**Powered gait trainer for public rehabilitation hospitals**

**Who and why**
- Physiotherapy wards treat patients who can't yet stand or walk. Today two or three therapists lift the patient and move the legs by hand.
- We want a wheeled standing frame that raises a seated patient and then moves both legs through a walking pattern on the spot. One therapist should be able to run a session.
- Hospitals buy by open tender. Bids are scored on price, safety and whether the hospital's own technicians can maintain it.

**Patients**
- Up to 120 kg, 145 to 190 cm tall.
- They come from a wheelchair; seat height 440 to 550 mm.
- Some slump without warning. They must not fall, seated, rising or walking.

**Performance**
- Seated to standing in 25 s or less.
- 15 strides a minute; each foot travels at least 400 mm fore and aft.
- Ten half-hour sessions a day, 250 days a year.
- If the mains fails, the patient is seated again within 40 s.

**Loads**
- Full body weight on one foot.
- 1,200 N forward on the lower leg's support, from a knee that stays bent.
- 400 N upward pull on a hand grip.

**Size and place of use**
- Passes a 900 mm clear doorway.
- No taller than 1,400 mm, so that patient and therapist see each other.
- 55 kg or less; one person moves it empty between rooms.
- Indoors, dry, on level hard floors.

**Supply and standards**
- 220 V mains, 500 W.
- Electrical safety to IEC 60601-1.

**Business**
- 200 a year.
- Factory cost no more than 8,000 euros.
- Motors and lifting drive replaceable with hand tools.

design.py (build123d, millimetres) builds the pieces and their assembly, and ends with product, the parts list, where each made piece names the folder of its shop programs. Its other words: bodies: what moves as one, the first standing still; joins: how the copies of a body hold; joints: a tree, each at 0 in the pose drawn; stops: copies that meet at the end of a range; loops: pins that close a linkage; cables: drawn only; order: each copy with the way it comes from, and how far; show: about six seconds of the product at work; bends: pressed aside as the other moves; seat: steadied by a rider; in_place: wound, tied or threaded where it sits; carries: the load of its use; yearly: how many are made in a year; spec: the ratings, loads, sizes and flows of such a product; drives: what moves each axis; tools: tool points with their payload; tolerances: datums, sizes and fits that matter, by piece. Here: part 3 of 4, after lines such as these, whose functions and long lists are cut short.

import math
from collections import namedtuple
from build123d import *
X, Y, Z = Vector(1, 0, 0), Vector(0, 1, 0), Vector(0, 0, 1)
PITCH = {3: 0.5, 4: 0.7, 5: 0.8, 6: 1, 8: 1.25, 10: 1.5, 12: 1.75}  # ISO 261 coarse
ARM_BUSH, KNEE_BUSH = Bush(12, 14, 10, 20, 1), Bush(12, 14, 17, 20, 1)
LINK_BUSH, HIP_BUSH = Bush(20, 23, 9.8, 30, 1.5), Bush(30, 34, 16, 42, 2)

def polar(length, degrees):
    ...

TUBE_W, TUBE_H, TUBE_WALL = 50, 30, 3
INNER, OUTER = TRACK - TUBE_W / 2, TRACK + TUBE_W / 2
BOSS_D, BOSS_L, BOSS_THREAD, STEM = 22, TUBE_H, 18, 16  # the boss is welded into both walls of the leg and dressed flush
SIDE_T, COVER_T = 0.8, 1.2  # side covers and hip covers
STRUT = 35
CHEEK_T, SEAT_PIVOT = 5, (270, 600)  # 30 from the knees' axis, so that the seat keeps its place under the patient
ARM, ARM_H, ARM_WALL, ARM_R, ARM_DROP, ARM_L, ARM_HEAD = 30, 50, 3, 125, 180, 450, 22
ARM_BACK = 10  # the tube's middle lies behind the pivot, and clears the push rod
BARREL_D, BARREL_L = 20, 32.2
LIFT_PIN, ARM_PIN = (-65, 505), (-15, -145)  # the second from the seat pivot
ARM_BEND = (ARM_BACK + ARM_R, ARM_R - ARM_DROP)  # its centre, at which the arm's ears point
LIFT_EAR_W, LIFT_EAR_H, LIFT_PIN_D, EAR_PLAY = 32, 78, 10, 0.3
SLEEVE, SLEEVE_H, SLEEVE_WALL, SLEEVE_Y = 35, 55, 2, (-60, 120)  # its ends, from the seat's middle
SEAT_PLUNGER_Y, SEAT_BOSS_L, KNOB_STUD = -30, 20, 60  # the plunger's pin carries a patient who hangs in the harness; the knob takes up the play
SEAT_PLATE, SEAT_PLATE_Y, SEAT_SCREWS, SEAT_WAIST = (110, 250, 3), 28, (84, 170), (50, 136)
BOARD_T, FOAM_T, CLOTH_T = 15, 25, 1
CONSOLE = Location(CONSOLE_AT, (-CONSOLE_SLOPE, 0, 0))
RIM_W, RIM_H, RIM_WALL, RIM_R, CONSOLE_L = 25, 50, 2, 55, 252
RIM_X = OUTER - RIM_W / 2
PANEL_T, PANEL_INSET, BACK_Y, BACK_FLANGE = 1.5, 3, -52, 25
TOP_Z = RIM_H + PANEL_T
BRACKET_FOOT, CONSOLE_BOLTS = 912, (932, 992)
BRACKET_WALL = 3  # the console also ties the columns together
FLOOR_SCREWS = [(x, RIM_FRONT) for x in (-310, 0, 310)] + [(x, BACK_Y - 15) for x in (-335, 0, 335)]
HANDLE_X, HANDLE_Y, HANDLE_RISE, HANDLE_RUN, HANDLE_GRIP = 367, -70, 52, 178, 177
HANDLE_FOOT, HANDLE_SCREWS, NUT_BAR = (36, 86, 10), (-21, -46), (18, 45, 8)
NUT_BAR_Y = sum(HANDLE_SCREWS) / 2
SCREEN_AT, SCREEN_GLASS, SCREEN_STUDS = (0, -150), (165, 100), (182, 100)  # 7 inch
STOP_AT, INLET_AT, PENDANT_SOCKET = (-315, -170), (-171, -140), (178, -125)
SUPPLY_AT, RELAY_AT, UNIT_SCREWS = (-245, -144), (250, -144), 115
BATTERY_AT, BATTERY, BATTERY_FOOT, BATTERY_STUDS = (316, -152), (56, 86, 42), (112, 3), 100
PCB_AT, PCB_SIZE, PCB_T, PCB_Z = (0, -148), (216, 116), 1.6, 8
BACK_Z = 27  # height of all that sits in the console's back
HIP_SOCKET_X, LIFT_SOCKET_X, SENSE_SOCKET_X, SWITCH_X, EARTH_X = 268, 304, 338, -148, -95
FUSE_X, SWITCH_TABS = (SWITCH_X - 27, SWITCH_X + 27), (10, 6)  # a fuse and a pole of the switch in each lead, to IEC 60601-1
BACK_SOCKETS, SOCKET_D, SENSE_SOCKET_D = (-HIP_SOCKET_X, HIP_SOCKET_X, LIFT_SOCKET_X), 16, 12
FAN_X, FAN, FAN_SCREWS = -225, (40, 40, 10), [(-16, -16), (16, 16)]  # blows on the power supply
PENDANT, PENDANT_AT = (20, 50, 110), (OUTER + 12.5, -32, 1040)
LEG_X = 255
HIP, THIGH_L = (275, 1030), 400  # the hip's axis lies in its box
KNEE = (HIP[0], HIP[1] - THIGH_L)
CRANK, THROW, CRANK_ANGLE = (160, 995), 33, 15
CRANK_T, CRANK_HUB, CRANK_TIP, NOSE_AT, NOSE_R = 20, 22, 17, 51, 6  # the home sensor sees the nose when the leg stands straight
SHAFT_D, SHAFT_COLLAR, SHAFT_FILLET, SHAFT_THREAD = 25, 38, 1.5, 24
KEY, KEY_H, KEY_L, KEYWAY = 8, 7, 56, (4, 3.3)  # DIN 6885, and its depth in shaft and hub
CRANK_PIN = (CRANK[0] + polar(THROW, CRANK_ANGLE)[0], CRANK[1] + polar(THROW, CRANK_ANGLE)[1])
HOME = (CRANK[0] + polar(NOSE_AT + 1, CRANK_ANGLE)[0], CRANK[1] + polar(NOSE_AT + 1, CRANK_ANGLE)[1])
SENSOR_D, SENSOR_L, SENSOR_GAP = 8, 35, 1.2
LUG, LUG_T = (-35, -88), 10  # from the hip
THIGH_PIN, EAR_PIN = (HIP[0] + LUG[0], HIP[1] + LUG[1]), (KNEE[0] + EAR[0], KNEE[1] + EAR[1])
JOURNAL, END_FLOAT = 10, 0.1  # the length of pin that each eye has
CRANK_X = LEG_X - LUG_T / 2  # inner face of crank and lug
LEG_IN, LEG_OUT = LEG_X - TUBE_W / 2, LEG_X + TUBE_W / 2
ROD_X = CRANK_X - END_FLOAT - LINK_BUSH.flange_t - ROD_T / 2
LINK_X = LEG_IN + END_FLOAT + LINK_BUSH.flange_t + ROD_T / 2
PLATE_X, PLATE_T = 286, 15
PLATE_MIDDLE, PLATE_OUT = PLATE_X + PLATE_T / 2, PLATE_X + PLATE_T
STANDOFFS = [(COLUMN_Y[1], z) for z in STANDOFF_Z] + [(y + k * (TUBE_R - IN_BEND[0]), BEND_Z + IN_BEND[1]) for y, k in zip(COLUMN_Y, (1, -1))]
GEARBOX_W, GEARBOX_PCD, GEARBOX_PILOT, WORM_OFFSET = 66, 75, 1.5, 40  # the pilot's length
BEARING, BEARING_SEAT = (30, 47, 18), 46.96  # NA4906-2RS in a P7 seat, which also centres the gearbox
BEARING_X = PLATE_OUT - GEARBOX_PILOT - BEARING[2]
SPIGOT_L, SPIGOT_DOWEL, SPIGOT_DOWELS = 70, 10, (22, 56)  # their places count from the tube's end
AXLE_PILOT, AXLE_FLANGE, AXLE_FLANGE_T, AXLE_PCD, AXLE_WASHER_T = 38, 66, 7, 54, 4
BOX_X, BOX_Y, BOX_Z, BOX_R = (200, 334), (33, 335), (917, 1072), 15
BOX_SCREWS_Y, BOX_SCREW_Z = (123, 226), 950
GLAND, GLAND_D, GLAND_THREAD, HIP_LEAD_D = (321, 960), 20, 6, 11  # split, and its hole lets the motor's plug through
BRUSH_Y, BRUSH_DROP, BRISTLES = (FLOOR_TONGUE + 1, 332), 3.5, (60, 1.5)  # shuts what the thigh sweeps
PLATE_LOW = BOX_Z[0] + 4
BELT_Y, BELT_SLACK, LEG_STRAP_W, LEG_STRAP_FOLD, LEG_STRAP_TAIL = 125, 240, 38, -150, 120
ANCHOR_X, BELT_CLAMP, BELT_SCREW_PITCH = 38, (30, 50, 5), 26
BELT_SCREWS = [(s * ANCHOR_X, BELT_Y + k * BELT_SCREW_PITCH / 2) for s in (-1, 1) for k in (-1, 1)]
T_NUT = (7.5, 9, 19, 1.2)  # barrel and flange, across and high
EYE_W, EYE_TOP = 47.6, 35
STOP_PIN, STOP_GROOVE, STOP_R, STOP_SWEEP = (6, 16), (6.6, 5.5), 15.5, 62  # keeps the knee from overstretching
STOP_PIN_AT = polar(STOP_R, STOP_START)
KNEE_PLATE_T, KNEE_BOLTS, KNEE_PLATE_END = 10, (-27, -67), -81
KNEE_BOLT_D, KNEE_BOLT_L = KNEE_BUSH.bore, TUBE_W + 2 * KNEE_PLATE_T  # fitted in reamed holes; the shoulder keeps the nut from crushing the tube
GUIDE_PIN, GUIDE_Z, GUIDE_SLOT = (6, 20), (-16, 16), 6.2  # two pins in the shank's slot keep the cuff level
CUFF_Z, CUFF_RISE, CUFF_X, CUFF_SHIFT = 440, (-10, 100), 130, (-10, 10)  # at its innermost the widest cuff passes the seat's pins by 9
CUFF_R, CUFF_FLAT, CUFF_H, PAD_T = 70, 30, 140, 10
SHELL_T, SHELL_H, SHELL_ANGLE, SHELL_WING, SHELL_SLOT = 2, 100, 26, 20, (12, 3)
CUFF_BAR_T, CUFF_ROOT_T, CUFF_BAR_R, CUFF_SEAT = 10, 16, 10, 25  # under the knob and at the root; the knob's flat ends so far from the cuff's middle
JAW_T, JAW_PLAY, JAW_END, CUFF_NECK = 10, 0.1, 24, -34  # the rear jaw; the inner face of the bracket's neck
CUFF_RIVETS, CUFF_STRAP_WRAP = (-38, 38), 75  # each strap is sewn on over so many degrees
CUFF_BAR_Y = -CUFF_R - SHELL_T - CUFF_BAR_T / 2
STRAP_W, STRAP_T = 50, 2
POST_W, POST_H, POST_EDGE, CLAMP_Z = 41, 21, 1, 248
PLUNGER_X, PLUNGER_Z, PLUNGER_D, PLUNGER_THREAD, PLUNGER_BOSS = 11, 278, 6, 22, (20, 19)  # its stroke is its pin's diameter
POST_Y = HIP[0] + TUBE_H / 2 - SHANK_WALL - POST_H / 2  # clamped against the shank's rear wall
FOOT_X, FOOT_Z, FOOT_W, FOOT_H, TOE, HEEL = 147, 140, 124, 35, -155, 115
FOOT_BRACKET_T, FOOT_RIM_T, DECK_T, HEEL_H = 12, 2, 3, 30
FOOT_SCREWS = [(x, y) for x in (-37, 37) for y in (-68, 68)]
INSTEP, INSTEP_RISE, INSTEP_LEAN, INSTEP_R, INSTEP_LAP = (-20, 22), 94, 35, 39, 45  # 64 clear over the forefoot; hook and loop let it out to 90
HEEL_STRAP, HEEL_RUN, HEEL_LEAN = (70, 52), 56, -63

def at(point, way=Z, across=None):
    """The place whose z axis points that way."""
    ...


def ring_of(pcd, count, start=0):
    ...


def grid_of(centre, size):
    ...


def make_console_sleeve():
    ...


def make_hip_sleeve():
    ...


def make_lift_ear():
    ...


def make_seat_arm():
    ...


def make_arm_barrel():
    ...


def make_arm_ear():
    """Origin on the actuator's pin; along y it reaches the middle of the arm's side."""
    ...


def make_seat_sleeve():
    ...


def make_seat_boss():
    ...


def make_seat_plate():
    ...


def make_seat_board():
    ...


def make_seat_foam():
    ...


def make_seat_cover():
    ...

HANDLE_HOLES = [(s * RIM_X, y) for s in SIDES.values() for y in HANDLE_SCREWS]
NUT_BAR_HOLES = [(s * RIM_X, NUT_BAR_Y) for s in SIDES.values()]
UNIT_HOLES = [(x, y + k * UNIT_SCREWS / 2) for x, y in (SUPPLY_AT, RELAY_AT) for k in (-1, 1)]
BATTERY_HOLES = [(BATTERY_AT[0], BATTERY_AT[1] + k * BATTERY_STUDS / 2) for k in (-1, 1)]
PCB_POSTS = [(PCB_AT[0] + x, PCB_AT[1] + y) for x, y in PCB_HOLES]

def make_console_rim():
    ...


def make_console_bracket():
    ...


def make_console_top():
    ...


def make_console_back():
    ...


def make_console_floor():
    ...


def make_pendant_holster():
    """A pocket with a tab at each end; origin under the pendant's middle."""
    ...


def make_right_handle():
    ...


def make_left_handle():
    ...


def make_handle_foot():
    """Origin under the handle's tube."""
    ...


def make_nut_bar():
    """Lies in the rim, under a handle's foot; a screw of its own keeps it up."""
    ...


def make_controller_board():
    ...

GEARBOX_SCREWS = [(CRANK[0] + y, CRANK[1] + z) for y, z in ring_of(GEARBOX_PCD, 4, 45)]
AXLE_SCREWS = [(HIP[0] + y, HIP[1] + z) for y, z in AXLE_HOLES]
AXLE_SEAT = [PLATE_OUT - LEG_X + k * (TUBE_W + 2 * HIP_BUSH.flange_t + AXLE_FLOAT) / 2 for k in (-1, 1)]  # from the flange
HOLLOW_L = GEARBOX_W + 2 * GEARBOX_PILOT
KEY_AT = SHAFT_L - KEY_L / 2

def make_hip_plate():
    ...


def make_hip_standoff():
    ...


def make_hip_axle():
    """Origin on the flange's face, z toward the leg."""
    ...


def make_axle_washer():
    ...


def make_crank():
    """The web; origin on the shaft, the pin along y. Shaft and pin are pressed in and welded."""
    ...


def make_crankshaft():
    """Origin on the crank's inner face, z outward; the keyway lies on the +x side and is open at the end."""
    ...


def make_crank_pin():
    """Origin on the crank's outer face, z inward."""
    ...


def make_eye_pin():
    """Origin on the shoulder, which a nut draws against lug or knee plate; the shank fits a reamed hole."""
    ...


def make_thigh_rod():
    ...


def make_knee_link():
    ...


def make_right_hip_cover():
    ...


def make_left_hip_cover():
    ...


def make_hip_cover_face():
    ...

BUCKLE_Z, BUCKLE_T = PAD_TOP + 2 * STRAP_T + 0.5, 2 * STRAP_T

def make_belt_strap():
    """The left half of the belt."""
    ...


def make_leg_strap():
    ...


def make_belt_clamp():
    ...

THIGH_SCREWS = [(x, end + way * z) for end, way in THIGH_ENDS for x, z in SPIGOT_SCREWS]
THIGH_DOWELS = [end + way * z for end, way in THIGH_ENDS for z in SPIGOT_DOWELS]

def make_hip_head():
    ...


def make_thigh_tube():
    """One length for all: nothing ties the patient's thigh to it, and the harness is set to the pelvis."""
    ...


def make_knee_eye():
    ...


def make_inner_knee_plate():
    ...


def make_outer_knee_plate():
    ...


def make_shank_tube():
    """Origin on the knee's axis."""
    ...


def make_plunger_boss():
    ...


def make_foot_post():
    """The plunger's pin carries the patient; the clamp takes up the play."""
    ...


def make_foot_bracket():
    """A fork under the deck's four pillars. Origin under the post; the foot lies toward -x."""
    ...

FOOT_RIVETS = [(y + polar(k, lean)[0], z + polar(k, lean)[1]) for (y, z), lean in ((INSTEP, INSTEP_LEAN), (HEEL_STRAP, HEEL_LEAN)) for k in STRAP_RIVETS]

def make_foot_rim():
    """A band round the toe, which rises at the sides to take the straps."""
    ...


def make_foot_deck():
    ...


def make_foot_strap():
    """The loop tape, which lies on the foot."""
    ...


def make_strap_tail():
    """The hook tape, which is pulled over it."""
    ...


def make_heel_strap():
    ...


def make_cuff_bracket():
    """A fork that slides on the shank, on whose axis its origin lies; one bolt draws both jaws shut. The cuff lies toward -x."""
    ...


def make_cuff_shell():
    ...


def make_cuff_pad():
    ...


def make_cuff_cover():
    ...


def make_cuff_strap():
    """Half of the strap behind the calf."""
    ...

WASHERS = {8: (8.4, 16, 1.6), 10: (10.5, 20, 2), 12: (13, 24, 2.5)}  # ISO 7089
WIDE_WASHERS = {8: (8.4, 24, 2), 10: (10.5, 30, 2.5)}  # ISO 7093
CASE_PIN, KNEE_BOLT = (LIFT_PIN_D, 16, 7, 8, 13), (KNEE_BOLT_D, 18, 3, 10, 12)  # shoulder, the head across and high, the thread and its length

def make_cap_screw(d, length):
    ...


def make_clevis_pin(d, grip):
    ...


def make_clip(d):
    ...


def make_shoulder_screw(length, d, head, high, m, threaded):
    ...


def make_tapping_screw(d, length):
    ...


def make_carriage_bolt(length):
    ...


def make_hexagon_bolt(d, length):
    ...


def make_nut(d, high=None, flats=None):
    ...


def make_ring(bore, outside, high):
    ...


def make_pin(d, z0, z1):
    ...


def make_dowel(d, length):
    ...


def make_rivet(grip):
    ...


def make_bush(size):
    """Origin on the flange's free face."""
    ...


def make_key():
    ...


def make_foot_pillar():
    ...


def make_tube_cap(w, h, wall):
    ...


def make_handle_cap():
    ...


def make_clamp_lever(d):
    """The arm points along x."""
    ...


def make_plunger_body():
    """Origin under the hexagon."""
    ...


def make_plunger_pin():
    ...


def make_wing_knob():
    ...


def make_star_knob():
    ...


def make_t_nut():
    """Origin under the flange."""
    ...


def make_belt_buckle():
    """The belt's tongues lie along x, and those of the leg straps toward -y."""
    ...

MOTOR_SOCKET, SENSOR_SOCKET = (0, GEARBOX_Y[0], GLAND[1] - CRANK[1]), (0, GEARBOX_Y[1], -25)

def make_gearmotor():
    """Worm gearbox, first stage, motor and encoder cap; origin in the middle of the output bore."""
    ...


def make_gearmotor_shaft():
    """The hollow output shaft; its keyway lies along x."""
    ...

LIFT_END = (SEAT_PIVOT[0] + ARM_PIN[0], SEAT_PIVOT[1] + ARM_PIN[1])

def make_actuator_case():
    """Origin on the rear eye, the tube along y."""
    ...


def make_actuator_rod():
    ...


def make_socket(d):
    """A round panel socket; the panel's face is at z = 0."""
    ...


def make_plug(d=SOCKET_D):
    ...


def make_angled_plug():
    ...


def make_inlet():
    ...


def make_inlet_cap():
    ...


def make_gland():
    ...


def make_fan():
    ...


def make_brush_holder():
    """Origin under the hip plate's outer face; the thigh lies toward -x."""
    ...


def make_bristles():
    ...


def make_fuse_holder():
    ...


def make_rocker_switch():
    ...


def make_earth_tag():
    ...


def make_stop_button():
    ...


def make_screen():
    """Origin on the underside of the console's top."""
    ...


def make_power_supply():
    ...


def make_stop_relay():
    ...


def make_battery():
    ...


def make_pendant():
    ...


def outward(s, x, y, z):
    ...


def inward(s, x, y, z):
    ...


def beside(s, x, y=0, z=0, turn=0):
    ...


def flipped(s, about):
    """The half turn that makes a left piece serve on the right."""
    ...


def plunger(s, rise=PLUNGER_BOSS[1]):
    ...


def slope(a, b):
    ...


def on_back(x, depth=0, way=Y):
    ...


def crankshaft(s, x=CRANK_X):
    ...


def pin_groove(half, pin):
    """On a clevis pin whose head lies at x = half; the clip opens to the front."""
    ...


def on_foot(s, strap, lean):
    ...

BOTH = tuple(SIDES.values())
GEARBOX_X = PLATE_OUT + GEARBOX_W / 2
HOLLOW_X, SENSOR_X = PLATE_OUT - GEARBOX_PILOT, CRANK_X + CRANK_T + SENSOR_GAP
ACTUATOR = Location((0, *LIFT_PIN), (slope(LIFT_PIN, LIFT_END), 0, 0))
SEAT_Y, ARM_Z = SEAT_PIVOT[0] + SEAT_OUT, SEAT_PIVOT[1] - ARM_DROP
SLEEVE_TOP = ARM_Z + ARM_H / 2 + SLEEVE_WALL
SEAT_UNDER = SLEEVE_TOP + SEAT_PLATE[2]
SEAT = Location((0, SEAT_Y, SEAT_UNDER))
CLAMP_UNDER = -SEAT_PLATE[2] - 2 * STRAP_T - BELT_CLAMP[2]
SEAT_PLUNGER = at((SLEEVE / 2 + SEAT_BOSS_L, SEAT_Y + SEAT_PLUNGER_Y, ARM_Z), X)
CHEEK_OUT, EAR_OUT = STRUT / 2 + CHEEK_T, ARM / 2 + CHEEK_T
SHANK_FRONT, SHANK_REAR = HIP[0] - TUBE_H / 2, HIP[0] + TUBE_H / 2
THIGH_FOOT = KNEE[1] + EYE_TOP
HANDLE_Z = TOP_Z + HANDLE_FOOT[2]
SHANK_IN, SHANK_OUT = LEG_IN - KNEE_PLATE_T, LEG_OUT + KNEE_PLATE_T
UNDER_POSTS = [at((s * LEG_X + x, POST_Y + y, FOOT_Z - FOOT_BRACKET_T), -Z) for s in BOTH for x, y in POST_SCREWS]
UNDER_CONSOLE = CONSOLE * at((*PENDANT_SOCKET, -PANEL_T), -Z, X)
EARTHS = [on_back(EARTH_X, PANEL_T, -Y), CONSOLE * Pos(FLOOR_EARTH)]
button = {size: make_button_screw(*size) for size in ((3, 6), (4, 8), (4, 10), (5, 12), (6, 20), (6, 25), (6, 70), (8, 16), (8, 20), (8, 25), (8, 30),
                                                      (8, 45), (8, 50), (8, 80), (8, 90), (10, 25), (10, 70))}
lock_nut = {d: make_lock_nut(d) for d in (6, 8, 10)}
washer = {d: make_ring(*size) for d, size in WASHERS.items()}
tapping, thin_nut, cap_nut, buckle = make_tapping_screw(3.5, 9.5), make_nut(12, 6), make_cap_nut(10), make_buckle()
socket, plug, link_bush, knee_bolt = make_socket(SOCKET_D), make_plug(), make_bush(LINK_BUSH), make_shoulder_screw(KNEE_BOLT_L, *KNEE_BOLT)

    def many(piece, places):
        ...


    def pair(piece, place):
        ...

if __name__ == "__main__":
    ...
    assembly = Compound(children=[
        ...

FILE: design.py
        *pair(make_lift_ear(), lambda s: beside(s, (STRUT + CHEEK_T) / 2, *LIFT_PIN)),  # Lift ear
        Location((0, *SEAT_PIVOT)) * make_seat_arm(),  # Seat arm-1
        at((0, *SEAT_PIVOT), X) * make_arm_barrel(),  # Arm barrel-1
        *pair(make_arm_ear(), lambda s: beside(s, (ARM + CHEEK_T) / 2, *LIFT_END, slope(ARM_PIN, ARM_BEND))),  # Arm ear
        *pair(make_bush(ARM_BUSH), lambda s: inward(s, BARREL_L / 2 + ARM_BUSH.flange_t, *SEAT_PIVOT)),  # Arm bush
        *many(make_tube_cap(ARM, ARM_H, ARM_WALL), [Location((0, SEAT_PIVOT[0] + ARM_BACK, SEAT_PIVOT[1] + ARM_HEAD)), at((0, SEAT_PIVOT[0] + ARM_L, ARM_Z), Y, X)]),  # Arm cap
        outward(1, CHEEK_OUT, *SEAT_PIVOT) * make_clevis_pin(ARM_BUSH.bore, 2 * CHEEK_OUT),  # Arm pivot-1
        pin_groove(CHEEK_OUT, SEAT_PIVOT) * make_clip(ARM_BUSH.bore),  # Pivot clip-1
        ACTUATOR * make_actuator_case(),  # Actuator case-1
        ACTUATOR * make_actuator_rod(),  # Actuator rod-1
        outward(1, CHEEK_OUT, *LIFT_PIN) * make_shoulder_screw(2 * CHEEK_OUT, *CASE_PIN),  # Case pin-1
        outward(-1, CHEEK_OUT, *LIFT_PIN) * washer[8],  # Actuator washer-1
        outward(-1, CHEEK_OUT + WASHERS[8][2], *LIFT_PIN) * lock_nut[8],  # Actuator nut-1
        outward(1, EAR_OUT, *LIFT_END) * make_clevis_pin(LIFT_PIN_D, 2 * EAR_OUT),  # Push rod pin-1
        pin_groove(EAR_OUT, LIFT_END) * make_clip(LIFT_PIN_D),  # Push rod clip-1
        Location((0, SEAT_Y, SLEEVE_TOP - SLEEVE_H / 2)) * make_seat_sleeve(),  # Seat sleeve-1
        at((0, SEAT_Y, SLEEVE_TOP - SLEEVE_H), -Z) * make_nut(8, 6.5, 14),  # Weld nut-1
        at((0, SEAT_Y, ARM_Z + ARM_H / 2 - ARM_WALL - KNOB_STUD), -Z) * make_star_knob(),  # Seat knob-1
        SEAT_PLUNGER * Pos(Z=-SEAT_BOSS_L) * make_seat_boss(),  # Seat boss-1
        SEAT_PLUNGER * make_plunger_body(),  # Seat plunger body-1
        SEAT_PLUNGER * make_plunger_pin(),  # Seat plunger pin-1
        Location((0, SEAT_Y, SLEEVE_TOP)) * make_seat_plate(),  # Seat plate-1
        SEAT * make_seat_board(),  # Seat board-1
        Location((0, SEAT_Y, SEAT_UNDER + BOARD_T)) * make_seat_foam(),  # Seat foam-1
        SEAT * make_seat_cover(),  # Seat cover-1
        *many(make_tapping_screw(4.2, 13), [at((x, y, SLEEVE_TOP), -Z) for x, y in grid_of((0, SEAT_Y), SEAT_SCREWS)]),  # Seat screw
        *many(make_t_nut(), [SEAT * Pos(x, y, BOARD_T) for x, y in BELT_SCREWS]),  # Belt nut
        *pair(make_belt_strap(), lambda s: SEAT * Pos(Y=BELT_Y) * flipped(s, Z)),  # Belt strap
        *pair(make_leg_strap(), lambda s: SEAT * beside(s, ANCHOR_X)),  # Leg strap
        SEAT * Pos(0, BELT_Y, BUCKLE_Z) * make_belt_buckle(),  # Belt buckle-1
        *pair(make_belt_clamp(), lambda s: SEAT * beside(s, ANCHOR_X, BELT_Y, CLAMP_UNDER)),  # Belt clamp
        *many(button[6, 25], [SEAT * at((x, y, CLAMP_UNDER), -Z) for x, y in BELT_SCREWS]),  # Belt screw

        CONSOLE * make_console_rim(),  # Console rim-1
        CONSOLE * Pos(Z=RIM_H) * make_console_top(),  # Console top-1
        CONSOLE * make_console_back(),  # Console back-1
        CONSOLE * make_console_floor(),  # Console floor-1
        *pair(make_console_bracket(), lambda s: beside(s, RIM_X, -RIM_H / 2, BRACKET_FOOT)),  # Console bracket
        *pair(make_tube_cap(RIM_W, RIM_H, BRACKET_WALL), lambda s: at((s * RIM_X, -RIM_H / 2, BRACKET_FOOT), -Z, X)),  # Bracket cap
        *pair(make_tube_cap(RIM_W, RIM_H, RIM_WALL), lambda s: CONSOLE * at((s * RIM_X, 0, RIM_H / 2), Y, X)),  # Console cap
        *many(make_console_sleeve(), [at((s * RIM_X, BRACKET_WALL - RIM_H, z), Y) for s in BOTH for z in CONSOLE_BOLTS]),  # Console sleeve
        *many(button[8, 90], [at((s * RIM_X, -RIM_H, z), -Y) for s in BOTH for z in CONSOLE_BOLTS]),  # Console bolt
        *many(lock_nut[8], [at((s * RIM_X, TUBE_H, z), Y) for s in BOTH for z in CONSOLE_BOLTS]),  # Console nut
        *many(tapping, [CONSOLE * at((x, y, -PANEL_T), -Z) for x, y in FLOOR_SCREWS]),  # Floor screw
        CONSOLE * Pos(-HANDLE_X, HANDLE_Y, TOP_Z) * make_right_handle(),  # Right handle-1
        CONSOLE * Pos(HANDLE_X, HANDLE_Y, TOP_Z) * make_left_handle(),  # Left handle-1
        *pair(make_handle_foot(), lambda s: CONSOLE * beside(s, HANDLE_X, HANDLE_Y, (TOP_Z + HANDLE_Z) / 2) * flipped(s, Y)),  # Handle foot
        *pair(make_handle_cap(), lambda s: CONSOLE * inward(s, HANDLE_X - HANDLE_GRIP, HANDLE_Y - HANDLE_RUN, TOP_Z + HANDLE_RISE)),  # Handle cap
        *pair(make_nut_bar(), lambda s: CONSOLE * beside(s, RIM_X, NUT_BAR_Y, RIM_H - RIM_WALL - NUT_BAR[2])),  # Nut bar
        *many(button[4, 10], [CONSOLE * Pos(x, y, TOP_Z) for x, y in NUT_BAR_HOLES]),  # Nut bar screw
        *many(button[8, 25], [CONSOLE * Pos(x, y, HANDLE_Z) for x, y in HANDLE_HOLES]),  # Handle screw
        Location(PENDANT_AT) * make_pendant_holster(),  # Pendant holster-1
        Location(PENDANT_AT) * make_pendant(),  # Pendant-1
        CONSOLE * Pos(*SCREEN_AT, RIM_H) * make_screen(),  # Touch screen-1
        *many(make_pin(3, 0, 10), [CONSOLE * at((x, y, TOP_Z), -Z) for x, y in grid_of(SCREEN_AT, SCREEN_STUDS)]),  # Screen stud
        *many(make_nut(3), [CONSOLE * at((x, y, RIM_H - 3), -Z) for x, y in grid_of(SCREEN_AT, SCREEN_STUDS)]),  # Screen nut

        CONSOLE * Pos(*STOP_AT, TOP_Z) * make_stop_button(),  # Stop button-1
        CONSOLE * at((*STOP_AT, RIM_H), -Z) * make_nut(22, 6, 27),  # Stop nut-1
        CONSOLE * Pos(SUPPLY_AT) * make_power_supply(),  # Power supply-1
        CONSOLE * Pos(RELAY_AT) * make_stop_relay(),  # Stop relay-1
        *many(button[4, 8], [CONSOLE * at((x, y, -PANEL_T), -Z) for x, y in UNIT_HOLES]),  # Unit screw
        CONSOLE * Pos(BATTERY_AT) * make_battery(),  # Battery-1
        *many(make_pin(4, 0, 10), [CONSOLE * Pos(x, y, -PANEL_T) for x, y in BATTERY_HOLES]),  # Battery stud
        *many(make_nut(4), [CONSOLE * Pos(x, y, BATTERY_FOOT[1]) for x, y in BATTERY_HOLES]),  # Battery nut
        CONSOLE * Pos(*PCB_AT, PCB_Z) * make_controller_board(),  # Controller board-1
        *many(make_ring(3, 4.2, PCB_Z + PANEL_T), [CONSOLE * Pos(x, y, -PANEL_T) for x, y in PCB_POSTS]),  # Board standoff
        *many(button[3, 6], [CONSOLE * Pos(x, y, PCB_Z + PCB_T) for x, y in PCB_POSTS]),  # Board screw
        CONSOLE * at((*INLET_AT, -PANEL_T), -Z) * make_inlet(),  # Mains inlet-1
        CONSOLE * Pos(INLET_AT) * make_nut(20, 4, 24),  # Inlet nut-1
        CONSOLE * at((*INLET_AT, -PANEL_T - 17), -Z) * make_inlet_cap(),  # Inlet cap-1
        *many(make_fuse_holder(), [on_back(x) for x in FUSE_X]),  # Fuse holder
        *many(make_nut(12, 3, 15), [on_back(x, PANEL_T, -Y) for x in FUSE_X]),  # Fuse nut
        on_back(SWITCH_X) * make_rocker_switch(),  # Mains switch-1
        on_back(FAN_X, PANEL_T, -Y) * make_fan(),  # Fan-1
        *many(button[3, 6], [CONSOLE * at((FAN_X + x, BACK_Y, BACK_Z + z), Y) for x, z in FAN_SCREWS]),  # Fan screw
        *many(make_pin(4, 0, 10), [place * Pos(Z=-PANEL_T) for place in EARTHS]),  # Earth stud
        *many(make_earth_tag(), EARTHS),  # Earth tag
        *many(make_nut(4), [place * Pos(Z=0.8) for place in EARTHS]),  # Earth nut
        *pair(socket, lambda s: on_back(s * HIP_SOCKET_X)),  # Socket
        on_back(LIFT_SOCKET_X) * socket,  # Lift socket-1
        UNDER_CONSOLE * socket,  # Pendant socket-1
        on_back(SENSE_SOCKET_X) * make_socket(SENSE_SOCKET_D),  # Sensor socket-1
        *many(make_nut(SOCKET_D, 3, 19), [*(on_back(x, PANEL_T, -Y) for x in BACK_SOCKETS), CONSOLE * Pos(PENDANT_SOCKET)]),  # Socket nut
        on_back(SENSE_SOCKET_X, PANEL_T, -Y) * make_nut(SENSE_SOCKET_D, 3, 15),  # Sensor socket nut-1
        *pair(plug, lambda s: on_back(s * HIP_SOCKET_X, -2)),  # Console plug
        on_back(LIFT_SOCKET_X, -2) * plug,  # Lift plug-1
        on_back(SENSE_SOCKET_X, -2) * make_plug(SENSE_SOCKET_D),  # Sensor plug-1
        UNDER_CONSOLE * Pos(Z=2) * make_angled_plug(),  # Pendant plug-1

        *pair(make_hip_plate(), lambda s: beside(s, PLATE_MIDDLE)),  # Hip plate
        *many(make_hip_standoff(), [outward(s, PLATE_OUT, y, z) for s in BOTH for y, z in STANDOFFS]),  # Hip standoff
        *many(make_hip_sleeve(), [outward(s, INNER, y, z) for s in BOTH for y, z in STANDOFFS]),  # Hip sleeve
        *many(washer[8], [outward(s, OUTER, y, z) for s in BOTH for y, z in STANDOFFS]),  # Hip washer
        *many(make_cap_screw(8, 100), [outward(s, OUTER + WASHERS[8][2], y, z) for s in BOTH for y, z in STANDOFFS]),  # Hip bolt
        *pair(make_gearmotor(), lambda s: beside(s, GEARBOX_X, *CRANK)),  # Gearmotor
        *pair(make_gearmotor_shaft(), lambda s: crankshaft(s, HOLLOW_X)),  # Gearmotor shaft
        *many(button[6, 25], [inward(s, PLATE_X, y, z) for s in BOTH for y, z in GEARBOX_SCREWS]),  # Gearmotor screw
        *pair(plug, lambda s: beside(s, GEARBOX_X, *CRANK) * at(MOTOR_SOCKET, -Y)),  # Motor plug
        *pair(make_ring(BEARING[0], SHAFT_COLLAR, BEARING[2]), lambda s: outward(s, BEARING_X, *CRANK)),  # Bearing inner ring
        *pair(make_ring(SHAFT_COLLAR + 0.1, *BEARING[1:]), lambda s: outward(s, BEARING_X, *CRANK)),  # Bearing outer ring
        *pair(make_crank(), lambda s: beside(s, CRANK_X + CRANK_T / 2, *CRANK, CRANK_ANGLE)),  # Crank
        *pair(make_crankshaft(), crankshaft),  # Crankshaft
        *pair(make_key(), lambda s: crankshaft(s) * at((SHAFT_D / 2 - KEYWAY[0], 0, KEY_AT), X, Z)),  # Crank key
        *pair(make_ring(*WIDE_WASHERS[10]), lambda s: outward(s, HOLLOW_X + HOLLOW_L, *CRANK)),  # Crankshaft washer
        *pair(button[10, 25], lambda s: outward(s, HOLLOW_X + HOLLOW_L + WIDE_WASHERS[10][2], *CRANK)),  # Crankshaft screw
        *pair(make_crank_pin(), lambda s: inward(s, CRANK_X + CRANK_T, *CRANK_PIN)),  # Crank pin
        *pair(make_ring(*WIDE_WASHERS[8]), lambda s: inward(s, LEG_IN, *CRANK_PIN)),  # Crank pin washer
        *pair(button[8, 16], lambda s: inward(s, LEG_IN - WIDE_WASHERS[8][2], *CRANK_PIN)),  # Crank pin screw
        *pair(make_thigh_rod(), lambda s: beside(s, ROD_X, *CRANK_PIN, slope(CRANK_PIN, THIGH_PIN))),  # Thigh rod
        *many(link_bush, [inward(s, CRANK_X - END_FLOAT, *pin) for s in BOTH for pin in (CRANK_PIN, THIGH_PIN)]),  # Rod bush
        *pair(make_knee_link(), lambda s: beside(s, LINK_X, *CRANK_PIN, slope(CRANK_PIN, EAR_PIN))),  # Knee link
        *many(link_bush, [outward(s, LEG_IN + END_FLOAT, *pin) for s in BOTH for pin in (CRANK_PIN, EAR_PIN)]),  # Link bush
        *pair(make_pin(SENSOR_D, 0, SENSOR_L), lambda s: outward(s, SENSOR_X, *HOME)),  # Home sensor
        *many(make_nut(SENSOR_D, 4), [at((s * x, *HOME), s * k * X, Z) for s in BOTH for x, k in ((PLATE_X, -1), (PLATE_OUT, 1))]),  # Sensor nut
        *pair(make_hip_axle(), lambda s: at((s * PLATE_OUT, *HIP), -s * X, Y)),  # Hip axle
        *many(make_cap_screw(6, 20), [outward(s, PLATE_OUT + AXLE_FLANGE_T, y, z) for s in BOTH for y, z in AXLE_SCREWS]),  # Flange screw
        *pair(make_axle_washer(), lambda s: inward(s, PLATE_OUT - AXLE_SEAT[1], *HIP)),  # Axle washer
        *pair(button[8, 20], lambda s: inward(s, PLATE_OUT - AXLE_SEAT[1] - AXLE_WASHER_T, *HIP)),  # Axle screw
        Location((-sum(BOX_X) / 2, 0, 0)) * make_right_hip_cover(),  # Right hip cover-1
        Location((sum(BOX_X) / 2, 0, 0)) * make_left_hip_cover(),  # Left hip cover-1
        *pair(make_hip_cover_face(), lambda s: beside(s, BOX_X[0] - COVER_T / 2)),  # Hip cover face
        *many(button[4, 10], [at((s * PLATE_MIDDLE, y, BOX_Z[1])) for s in BOTH for y in BOX_SCREWS_Y]),  # Cover top screw
        *pair(button[4, 10], lambda s: at((s * PLATE_MIDDLE, BOX_Y[1], BOX_SCREW_Z), Y)),  # Cover rear screw
        *pair(make_brush_holder(), lambda s: beside(s, PLATE_OUT, sum(BRUSH_Y) / 2, PLATE_LOW) * flipped(s, Z)),  # Brush holder
        *pair(make_bristles(), lambda s: beside(s, PLATE_OUT, 0, PLATE_LOW - BRUSH_DROP) * flipped(s, Y)),  # Bristles
        *pair(make_gland(), lambda s: at((s * GLAND[0], BOX_Y[0], GLAND[1]), -Y, Z)),  # Gland
        *pair(make_nut(GLAND_D, 3.5, 24), lambda s: at((s * GLAND[0], BOX_Y[0] + COVER_T, GLAND[1]), Y, Z)),  # Gland nut

        *pair(make_hip_head(), lambda s: beside(s, LEG_X, *HIP)),  # Hip head
        *many(make_bush(HIP_BUSH), [at((s * (LEG_X + k * (TUBE_W / 2 + HIP_BUSH.flange_t)), *HIP), -s * k * X) for s in BOTH for k in (1, -1)]),  # Hip bush
        *many(make_eye_pin(), [place for s in BOTH for place in (inward(s, CRANK_X, *THIGH_PIN), outward(s, LEG_IN, *EAR_PIN))]),  # Eye pin
        *pair(washer[12], lambda s: outward(s, CRANK_X + LUG_T, *THIGH_PIN)),  # Rod pin washer
        *pair(thin_nut, lambda s: at((s * (CRANK_X + LUG_T + WASHERS[12][2]), *THIGH_PIN), s * X, Z)),  # Rod pin nut
        *pair(make_thigh_tube(), lambda s: beside(s, LEG_X, HIP[0], THIGH_FOOT)),  # Thigh tube
        *many(button[6, 20], [at((s * LEG_X + x, SHANK_REAR, THIGH_FOOT + z), Y) for s in BOTH for x, z in THIGH_SCREWS]),  # Thigh screw
        *many(make_dowel(SPIGOT_DOWEL, TUBE_W), [outward(s, LEG_IN, HIP[0], THIGH_FOOT + z) for s in BOTH for z in THIGH_DOWELS]),  # Thigh dowel
        *pair(make_knee_eye(), lambda s: beside(s, LEG_X, *KNEE)),  # Knee eye
        *many(make_bush(KNEE_BUSH), [at((s * (LEG_X + k * (EYE_W / 2 + KNEE_BUSH.flange_t)), *KNEE), -s * k * X) for s in BOTH for k in (1, -1)]),  # Knee bush
        *pair(make_shank_tube(), lambda s: beside(s, LEG_X, *KNEE)),  # Shank tube
        *pair(make_inner_knee_plate(), lambda s: beside(s, LEG_IN - KNEE_PLATE_T / 2, *KNEE)),  # Inner knee plate
        *pair(make_outer_knee_plate(), lambda s: beside(s, LEG_OUT + KNEE_PLATE_T / 2, *KNEE)),  # Outer knee plate
        *pair(make_dowel(*STOP_PIN), lambda s: Pos(0, *STOP_PIN_AT) * inward(s, SHANK_OUT, *KNEE)),  # Knee stop pin
        *many(knee_bolt, [inward(s, SHANK_IN, KNEE[0], KNEE[1] + z) for s in BOTH for z in KNEE_BOLTS]),  # Knee bolt
        *many(washer[10], [outward(s, SHANK_OUT, KNEE[0], KNEE[1] + z) for s in BOTH for z in (0, *KNEE_BOLTS)]),  # Knee washer
        *many(cap_nut, [outward(s, SHANK_OUT + WASHERS[10][2], KNEE[0], KNEE[1] + z) for s in BOTH for z in KNEE_BOLTS]),  # Knee nut
        *pair(knee_bolt, lambda s: inward(s, SHANK_IN, *KNEE)),  # Knee pivot
        *pair(cap_nut, lambda s: outward(s, SHANK_OUT + WASHERS[10][2], *KNEE)),  # Knee pivot nut
        *pair(washer[12], lambda s: inward(s, SHANK_IN, *EAR_PIN)),  # Link pin washer
        *pair(thin_nut, lambda s: inward(s, SHANK_IN - WASHERS[12][2], *EAR_PIN)),  # Link pin nut
        *pair(make_foot_post(), lambda s: beside(s, LEG_X, POST_Y, FOOT_Z)),  # Foot post
        *pair(make_hexagon_bolt(8, 40), lambda s: at((s * LEG_X, POST_Y - POST_H / 2, CLAMP_Z), -Y, Z)),  # Post bolt
        *pair(make_clamp_lever(8), lambda s: at((s * LEG_X, SHANK_REAR, CLAMP_Z), Y, s * X)),  # Post lever
        *pair(make_plunger_boss(), lambda s: plunger(s, 0)),  # Plunger boss
        *pair(make_plunger_body(), plunger),  # Plunger body
        *pair(make_plunger_pin(), plunger),  # Plunger pin
        *pair(make_foot_bracket(), lambda s: beside(s, LEG_X, POST_Y, FOOT_Z - FOOT_BRACKET_T / 2) * flipped(s, Y)),  # Foot bracket
        *many(washer[8], UNDER_POSTS),  # Post washer
        *many(make_cap_screw(8, 30), [place * Pos(Z=WASHERS[8][2]) for place in UNDER_POSTS]),  # Post screw
        *many(make_foot_pillar(), [Location((s * FOOT_X + x, POST_Y + y, FOOT_Z)) for s in BOTH for x, y in FOOT_SCREWS]),  # Foot pillar
        *pair(make_foot_rim(), lambda s: beside(s, FOOT_X, POST_Y, FOOT_Z)),  # Foot rim
        *pair(make_foot_deck(), lambda s: beside(s, FOOT_X, POST_Y, FOOT_Z)),  # Foot deck
        *many(button[5, 12], [Location((s * FOOT_X + x, POST_Y + y, FOOT_Z + FOOT_H)) for s in BOTH for x, y in FOOT_SCREWS]),  # Deck screw
        *pair(make_foot_strap(), lambda s: on_foot(s, INSTEP, INSTEP_LEAN)),  # Foot strap
        *pair(make_strap_tail(), lambda s: on_foot(s, INSTEP, INSTEP_LEAN)),  # Strap tail
        *pair(make_heel_strap(), lambda s: on_foot(s, HEEL_STRAP, HEEL_LEAN)),  # Heel strap
        *many(make_rivet(FOOT_RIM_T + STRAP_T), [at((s * FOOT_X + k * (FOOT_W / 2 + STRAP_T), POST_Y + y, FOOT_Z + z), k * X) for s in BOTH for k in (1, -1) for y, z in FOOT_RIVETS]),  # Strap rivet
        *pair(make_cuff_bracket(), lambda s: beside(s, LEG_X, HIP[0], CUFF_Z) * flipped(s, Y)),  # Cuff bracket
        *many(make_dowel(*GUIDE_PIN), [at((s * LEG_X, SHANK_FRONT - CUFF_ROOT_T, CUFF_Z + z), Y) for s in BOTH for z in GUIDE_Z]),  # Guide pin
        *pair(make_carriage_bolt(70), lambda s: at((s * LEG_X, SHANK_FRONT - CUFF_ROOT_T, CUFF_Z), -Y, X)),  # Slider bolt
        *pair(make_clamp_lever(6), lambda s: at((s * LEG_X, SHANK_REAR + JAW_PLAY + JAW_T, CUFF_Z), Y, -Z)),  # Slider lever
        *pair(make_cuff_shell(), lambda s: beside(s, CUFF_X, HIP[0], CUFF_Z)),  # Cuff shell
        *pair(make_carriage_bolt(25), lambda s: at((s * CUFF_X, HIP[0] - CUFF_R, CUFF_Z), Y, X)),  # Cuff bolt
        *pair(make_wing_knob(), lambda s: at((s * CUFF_X, HIP[0] + CUFF_BAR_Y - CUFF_BAR_T / 2, CUFF_Z), -Y, X) * Rot(Z=40 * s - 25)),  # Cuff knob
        *pair(make_cuff_pad(), lambda s: beside(s, CUFF_X, HIP[0], CUFF_Z)),  # Cuff pad
        *pair(make_cuff_cover(), lambda s: beside(s, CUFF_X, HIP[0], CUFF_Z)),  # Cuff cover
        *many(make_rivet(SHELL_T + CLOTH_T), [at((s * CUFF_X, HIP[0] - CUFF_R - SHELL_T, CUFF_Z + z), -Y) for s in BOTH for z in CUFF_RIVETS]),  # Cuff rivet
        *many(make_cuff_strap(), [beside(s, CUFF_X, HIP[0], CUFF_Z) * flipped(k, Y) for s in BOTH for k in (1, -1)]),  # Cuff strap
        *pair(buckle, lambda s: at((s * CUFF_X, HIP[0] + CUFF_R + STRAP_T, CUFF_Z), Y, X)),  # Cuff buckle
    ])


# ---- Bill of materials
WHITE, BLACK, ZINC = "#f2f0f0 paint", "black plastic", "zinc steel"
EXTRUDED, PLATE, SHEET = "aluminium 6063-T6", "aluminium 6061-T6", "aluminium 5052-H32"
STEEL, STRONG = "mild steel S235", "structural steel S355"
MADE = {
    (EXTRUDED, WHITE): ["Base bow", "Rear leg", "Right column", "Left column", "Brace", "Push handle", "Console rim"],
    (SHEET, WHITE): ["Wheel cheek", "Front saddle", "Side cover", "Console top", "Console back", "Console floor",
                     "Pendant holster", "Right hip cover", "Left hip cover", "Hip cover face", "Foot rim", "Foot deck", "Cuff shell"],
    (PLATE, WHITE): ["Side rail", "Rail end plate", "Fishplate", "Castor boss", "Console bracket", "Thigh tube", "Knee eye", "Cuff bracket", "Inner knee plate", "Shank tube", "Plunger boss", "Foot post", "Foot bracket"],
    (PLATE, "aluminium"): ["Hip plate", "Hip standoff", "Hip sleeve", "Hip head", "Thigh rod"],
    (PLATE, "black paint"): ["Outer knee plate"],
    (STRONG, WHITE): ["Crossbar", "Crossbar plate", "Strut foot", "Lower strut", "Upper strut", "Pivot cheek", "Lift ear", "Seat arm", "Arm barrel",
                      "Arm ear", "Seat sleeve", "Seat plate", "Seat boss", "Handle foot", "Knee link"],
    (STRONG, ZINC): ["Nut bar", "Belt clamp"],
    (STRONG, "blackened steel"): ["Crank"],
    (STEEL, WHITE): ["Right handle", "Left handle"],
    (STEEL, ZINC): ["Column sleeve", "Console sleeve"],
    ("alloy steel 42CrMo4", "blackened steel"): ["Hip axle", "Crankshaft", "Crank pin", "Eye pin"],
    ("steel C45", "blackened steel"): ["Axle washer"],
    ("plywood", "beech"): ["Seat board"],
    ("foam", "black foam"): ["Seat foam", "Cuff pad"],
    ("fabric", "black fabric"): ["Seat cover", "Cuff cover", "Cuff strap", "Foot strap", "Strap tail", "Heel strap", "Belt strap", "Leg strap"],  # the harness is polyester webbing of 15 kN
    ("FR4", "green plastic"): ["Controller board"],
}
STANDARD = {  # in the hip drives and the legs, every screw and plain nut goes on with medium threadlocker; the M8 cap screws are 10.9, drawn to 25 N m
    "ISO7380 M3x6": ["Board screw", "Fan screw"], "ISO7380 M4x8": ["Unit screw"],
    "ISO7380 M4x10": ["Nut bar screw", "Cover top screw", "Cover rear screw"], "ISO7380 M5x12": ["Deck screw"],
    "ISO4762 M6x20": ["Flange screw"], "ISO7380 M6x20": ["Thigh screw"], "ISO7380 M6x25": ["Gearmotor screw", "Belt screw"], "ISO7380 M6x70": ["Bow bolt"],
    "ISO7380 M8x16": ["Crank pin screw"], "ISO7380 M8x20": ["Axle screw"], "ISO7380 M8x25": ["Handle screw"],
    "ISO4762 M8x30": ["Post screw"], "ISO4762 M8x100": ["Hip bolt"], "ISO7380 M8x45": ["Strut bolt"],
    "ISO7380 M8x50": ["Crossbar bolt"], "ISO7380 M8x80": ["Leg bolt"], "ISO7380 M8x90": ["Console bolt"], "ISO7380 M10x25": ["Crankshaft screw"],
    "ISO7380 M10x70": ["Wheel bolt"], "ISO7040 M6": ["Bow nut"], "ISO7040 M8": ["Leg nut", "Crossbar nut", "Strut nut", "Console nut", "Actuator nut"],
    "ISO7040 M10": ["Wheel nut"], "ISO4035 M12": ["Rod pin nut"], "ISO4035 M8x1": ["Sensor nut"],
    "ISO4032 M3": ["Screen nut"], "ISO4032 M4": ["Earth nut", "Battery nut"], "ISO7089 M8": ["Actuator washer", "Hip washer", "Post washer"], "ISO7089 M10": ["Knee washer"],
    "ISO7089 M12": ["Rod pin washer", "Link pin washer"], "DIN6799 9": ["Pivot clip"], "DIN6799 8": ["Push rod clip"],
    "ISO2338 6x16": ["Knee stop pin"], "ISO2338 6x20": ["Guide pin"], "ISO2338 10x50": ["Thigh dowel"],
    "TAPPING 3.5x9.5": ["Cover screw", "Floor screw"], "TAPPING 4.2x13": ["Seat screw"], "RIVET 4x4": ["Strap rivet"], "RIVET 4x3": ["Cuff rivet"],
    "STUD M3x10": ["Screen stud"], "STUD M4x10": ["Earth stud", "Battery stud"], "STANDOFF M3x10": ["Board standoff"],
}


def thread(male, d, start, end, pitch=None):
    """Along z, or between two points."""
    start, end = ([0, 0, p] if isinstance(p, (int, float)) else list(p) for p in (start, end))
    return {"male": male, "d": d, "pitch": pitch or PITCH[d], "from": start, "to": end}


def unit(name, finish, material, grams, *threads):
    return {"bought": name, "finish": finish, "material": material, "grams": grams, **({"threads": list(threads)} if threads else {})}


def shoulder_screw(name, length, d, head, high, m, threaded):
    return unit(f"{name} {d} x {length:g} M{m}, with locking patch", "blackened steel", "steel", round(d * d * (20 + length) / 160),
                thread(True, m, -length, -length - threaded))


def clevis_pin(d, grip):
    return unit(f"hardened clevis pin {d} with flat head and clip groove, grip {grip:g}", ZINC, "steel", round(d * d * (10 + grip) / 160))


def bush(size, grams):
    return unit(f"flanged plain bush {size.bore} x {size.d} x {size.length:g}, steel-backed, PTFE-lined", "bronze", "steel", grams)


def connector(name, d=SOCKET_D):
    """Socket and plug; each kind has a key or size of its own, so no plug fits another's socket."""
    return (unit(f"round panel socket {d} mm, {name}", "chrome", "zinc", 10, thread(True, d, 0, -8, 1), thread(True, d - 1, 2, 10, 1)),
            unit(f"round plug {d} mm, {name}", "chrome", "zinc", 18, thread(False, d - 1, 0.5, 8, 1)))


def carriage_bolt(length):
    return unit(f"DIN 603 carriage bolt M6 x {length}", "blackened steel", "steel", round(5 + 0.2 * length), thread(True, 6, -4, -length))


def clamp_lever(d):
    return unit(f"adjustable clamp lever M{d}, female", BLACK, "zinc", 35, thread(False, d, 0, 19))


GEARMOTOR = "DC motor with worm gearbox 24 V 200 W, 200:1, 15 rpm 60 Nm, self-locking, hollow shaft 25, with encoder and hand-wind hexagon"
LIFT = "linear actuator 24 V 6000 N 8 mm/s, holding 10 kN, self-locking, with limit switches, Hall sensor and manual lowering"
CASTOR, WHEEL = "swivel castor 75 mm, 100 kg, with brake, M10 stem", "polyurethane wheel 75 x 40 with bearings and axle sleeve"
NEEDLES = "sealed needle roller bearing NA4906-2RS, 30 x 47 x 18"
FITTED_BOLT = shoulder_screw("low-head shoulder screw", KNEE_BOLT_L, *KNEE_BOLT)
BRUSH = f"self-adhesive strip brush, nylon bristles {BRISTLES[0]} long"
BUCKLE = unit("side-release buckle 50 mm, adjustable at both ends", BLACK, "acetal (POM)", 14)  # its two halves are drawn as one
PLUNGER = "index plunger M10, hardened pin 6, spring loaded"
PLUNGER_BODY, PLUNGER_PIN = unit(PLUNGER, ZINC, "steel", 12, thread(True, 10, 0, -PLUNGER_THREAD)), unit(PLUNGER, BLACK, "steel", 12)
HIP_SOCKET, HIP_PLUG = connector("key A, two poles of 25 A and six for signals")
LIFT_SOCKET, LIFT_PLUG = connector("key B, two poles of 15 A")
HALL_SOCKET, HALL_PLUG = connector("four poles for signals", SENSE_SOCKET_D)
UNIT_THREADS = [thread(False, 4, (0, k * UNIT_SCREWS / 2, 0), (0, k * UNIT_SCREWS / 2, 8)) for k in (-1, 1)]
BOUGHT = {
    "Gearmotor": unit(GEARMOTOR, "#8a8682 paint", "aluminium", 3900, thread(True, 15, MOTOR_SOCKET, Vector(MOTOR_SOCKET) - 8 * Y, 1),
                      *[thread(False, 6, (s * GEARBOX_W / 2, y, z), (s * (GEARBOX_W / 2 - 13), y, z)) for s in BOTH for y, z in ring_of(GEARBOX_PCD, 4, 45)]),
    "Gearmotor shaft": unit(GEARMOTOR, "steel", "steel", 300),
    "Bearing inner ring": unit(NEEDLES, "steel", "steel", 45), "Bearing outer ring": unit(NEEDLES, "steel", "steel", 75),
    "Actuator case": unit(LIFT, BLACK, "PA6-GF30", 1700), "Actuator rod": unit(LIFT, "stainless steel", "steel", 300),
    "Castor stem": unit(CASTOR, ZINC, "steel", 80, thread(True, 10, 0, STEM)), "Castor fork": unit(CASTOR, "#b9b9bd plastic", "PA6-GF30", 110),
    "Castor wheel": unit(CASTOR, "#3a4256 plastic", "TPU", 90),
    "Front wheel": unit(WHEEL, BLACK, "TPU", 70), "Wheel hub": unit(WHEEL, "white plastic", "PA6", 100), "Wheel sleeve": unit(WHEEL, ZINC, "steel", 30),
    "Arm pivot": clevis_pin(ARM_BUSH.bore, 2 * CHEEK_OUT), "Push rod pin": clevis_pin(LIFT_PIN_D, 2 * EAR_OUT),
    "Case pin": shoulder_screw("ISO 7379 shoulder screw", 2 * CHEEK_OUT, *CASE_PIN), "Knee pivot": FITTED_BOLT, "Knee bolt": FITTED_BOLT,
    "Knee nut": {"bought": "DIN1587 M10", "finish": "blackened steel"}, "Knee pivot nut": {"bought": "DIN1587 M10", "finish": "blackened steel"},
    "Link pin nut": {"bought": "ISO4035 M12", "finish": "blackened steel"},
    "Crank pin washer": unit("ISO 7093 wide washer M8", ZINC, "steel", 6), "Crankshaft washer": unit("ISO 7093 wide washer M10", ZINC, "steel", 12),
    "Arm bush": bush(ARM_BUSH, 4), "Knee bush": bush(KNEE_BUSH, 6), "Rod bush": bush(LINK_BUSH, 11), "Link bush": bush(LINK_BUSH, 11), "Hip bush": bush(HIP_BUSH, 32),
    "Post bolt": {"bought": "ISO4017 M8x40", "finish": "blackened steel"}, "Slider bolt": carriage_bolt(70), "Cuff bolt": carriage_bolt(25),
    "Plunger body": PLUNGER_BODY, "Plunger pin": PLUNGER_PIN, "Seat plunger body": PLUNGER_BODY, "Seat plunger pin": PLUNGER_PIN,
    "Post lever": clamp_lever(8), "Slider lever": clamp_lever(6),
    "Cuff knob": unit("wing knob M6, female", BLACK, "PA6", 10, thread(False, 6, 0, 16)),
    "Seat knob": unit(f"star knob with stud M8 x {KNOB_STUD}", BLACK, "PA6", 42, thread(True, 8, 0, -KNOB_STUD)),
    "Weld nut": unit("DIN 929 weld nut M8", WHITE, "steel", 6, thread(False, 8, 0, 6.5)),
    "Crank key": unit(f"DIN 6885 A key {KEY} x {KEY_H} x {KEY_L}", "steel", "steel", 24),
    "Foot pillar": unit("hexagon pillar M5 x 32, male-female", ZINC, "steel", 13, thread(True, 5, 0, -7), thread(False, 5, FOOT_H - DECK_T, FOOT_H - DECK_T - 12)),
    "Cuff buckle": BUCKLE, "Belt buckle": unit("four-point harness buckle, steel, 10 kN, with one release and four adjusters", "blackened steel", "steel", 260),
    "Belt nut": unit("four-prong T-nut M6", ZINC, "steel", 4, thread(False, 6, -T_NUT[1], T_NUT[3])),
    "Leg cap": unit("ribbed tube plug 50 x 30", "white plastic", "LDPE", 5), "Console cap": unit("ribbed tube plug 50 x 25, for 2 mm wall", "white plastic", "LDPE", 4),
    "Bracket cap": unit("ribbed tube plug 50 x 25, for 3 mm wall", "white plastic", "LDPE", 4),
    "Arm cap": unit("ribbed tube plug 50 x 30", "white plastic", "LDPE", 5), "Handle cap": unit("ribbed tube plug 25 round", "white plastic", "LDPE", 2),
    "Home sensor": unit("inductive proximity sensor M8, 24 V, NPN, 2 mm", "chrome", "brass", 15, thread(True, 8, 0, SENSOR_L, 1)),
    "Brush holder": unit(BRUSH, "white plastic", "PVC", 12), "Bristles": unit(BRUSH, "white plastic", "PA6", 7) | {"flexible": True},
    "Gland": unit("split cable gland M20", "white plastic", "PA6", 10, thread(True, GLAND_D, 0, -GLAND_THREAD, 1.5)),
    "Gland nut": unit("split gland lock nut M20 x 1.5", "white plastic", "PA6", 2, thread(False, GLAND_D, 0, 3.5, 1.5)),
    "Socket": HIP_SOCKET, "Console plug": HIP_PLUG, "Motor plug": HIP_PLUG, "Lift socket": LIFT_SOCKET, "Lift plug": LIFT_PLUG,
    "Sensor socket": HALL_SOCKET, "Sensor plug": HALL_PLUG, "Pendant socket": connector("key C, four poles for signals")[0],
    "Sensor socket nut": unit("panel nut M12 x 1", "chrome", "brass", 2, thread(False, 12, 0, 3, 1)),
    "Socket nut": unit("panel nut M16 x 1", "chrome", "brass", 3, thread(False, 16, 0, 3, 1)),
    "Pendant plug": unit("round plug 16 mm, key C, angled", "white plastic", "PA6", 10, thread(False, 15, 0.5, 8, 1)),
    "Pendant": unit("hand control with ten keys, 5 V", "white plastic", "ABS", 110),
    "Mains inlet": unit("round mains inlet 250 V 10 A, three poles with earth", "chrome", "zinc", 40, thread(True, 20, 0, -14, 1), thread(True, 18, 17, 24, 1)),
    "Inlet nut": unit("panel nut M20 x 1", "chrome", "brass", 5, thread(False, 20, 0, 4, 1)),
    "Inlet cap": unit("screw-on dust cap M18 x 1", BLACK, "PA6", 8, thread(False, 18, 0, 7, 1)),
    "Fuse holder": unit("panel fuse holder with fuse T4A 250 V", BLACK, "bakelite", 8, thread(True, 12, 0, -10, 1)),
    "Mains switch": unit("two-pole rocker switch 250 V 10 A, snap-in", BLACK, "PA6", 6),
    "Fuse nut": unit("panel nut M12 x 1", BLACK, "PA6", 1, thread(False, 12, 0, 3, 1)),
    "Earth tag": unit("ring terminal M4", "tin", "copper", 1),
    "Stop button": unit("emergency stop switch 22 mm, latching, normally closed, 24 V 6 A", "#c0281e plastic", "PC", 45, thread(True, 22, 0, -14, 1.5)),
    "Stop nut": unit("panel nut M22 x 1.5", BLACK, "PA6", 3, thread(False, 22, 0, 6, 1.5)),
    "Touch screen": unit("touch screen 7 inch, 5 V 3 W, serial", BLACK, "glass", 250),
    "Power supply": unit("enclosed medical power supply 220 V to 24 V 600 W with a fan, 900 W for 3 s, 12 V fan output, with overload protection", "aluminium", "aluminium", 600, *UNIT_THREADS),
    "Fan": unit("fan 40 x 40 x 10, 12 V 1.5 W, 18 m3/h, tapped M3", BLACK, "PBT-GF30", 17, *[thread(False, 3, (x, z, 0), (x, z, FAN[2])) for x, z in FAN_SCREWS]),
    "Battery": unit("standby battery for a 24 V rail, lithium-ion 21.6 V 2.5 Ah 20 A, in a hard case with feet, with charger, change-over, mains-fail signal, protection, thermistor and fuse", BLACK, "PC V0", 380),
    "Stop relay": unit("safety relay 24 V coil, 40 A contact", "#e0b020 plastic", "PC V0", 150, *UNIT_THREADS),
}
PIECES = {name: {"folder": name.lower().replace(" ", "_"), "material": material, "finish": finish} for (material, finish), names in MADE.items() for name in names}
PIECES |= {name: {"bought": size} | ({"finish": "stainless steel"} if "7380" in size else {}) for size, names in STANDARD.items() for name in names} | BOUGHT


def copies(name, count, first=1):
    return [f"{name}-{first + i}" for i in range(count)]


def put(names, way=None, travel=None):
    step = {"put": [names] if isinstance(names, str) else names}
    return step | ({"from": [round(v, 4) + 0 for v in way], "travel": travel} if travel else {})


def group(name, *steps):
    return {"group": name, "steps": list(steps)}


def joined(kind, one, *others):
    return [[one, other, kind] for other in others]


def hinge(name, on, moves, point, axis=X, **more):
    return {"name": name, "type": "hinge", "on": on, "moves": moves, "at": list(point), "axis": list(axis), **more}


def slide(name, on, moves, point, axis, travel, **more):
    return hinge(name, on, moves, point, axis, range=list(travel), **more) | {"type": "slide"}


def stops(joint, travel, *between):
    return [{"joint": joint, "at": end, "between": list(between)} for end in travel]

def cable(d, finish, *corners, place=Location(), end="frame"):
    """Runs from the first corner to the last, round the others on the widest arcs that fit."""
    points = [(place * Pos(*p)).position for p in corners]
    legs = [b - a for a, b in zip(points, points[1:])]
    room = [leg.length * (0.9 if i in (0, len(legs) - 1) else 0.5) for i, leg in enumerate(legs)]
    way = [(points[0], legs[0])]
    for i, point in enumerate(points[1:-1]):
        for leg, side in ((legs[i], -1), (legs[i + 1], 1)):
            spot = point + leg.normalized() * side * min(room[i:i + 2])
            if (spot - way[-1][0]).length > 0.5:
                way.append((spot, leg))
    way.append((points[-1], legs[-1]))
    return {"d": d, "finish": finish, "through": [[end if p is way[-1][0] else "frame", list(p), list(v.normalized())] for p, v in way]}


def coil(start, end, radius, turns):
    """Points of a coiled cord that rises from start to end."""
    start, rise, steps = Vector(start), Vector(end) - Vector(start), 4 * turns
    return [["frame", list(start + rise * (i / steps) + Vector(polar(radius, 90 * i - 90))),
             list((Vector(polar(2 * math.pi * radius * turns, 90 * i)) + rise).normalized())] for i in range(steps + 1)]
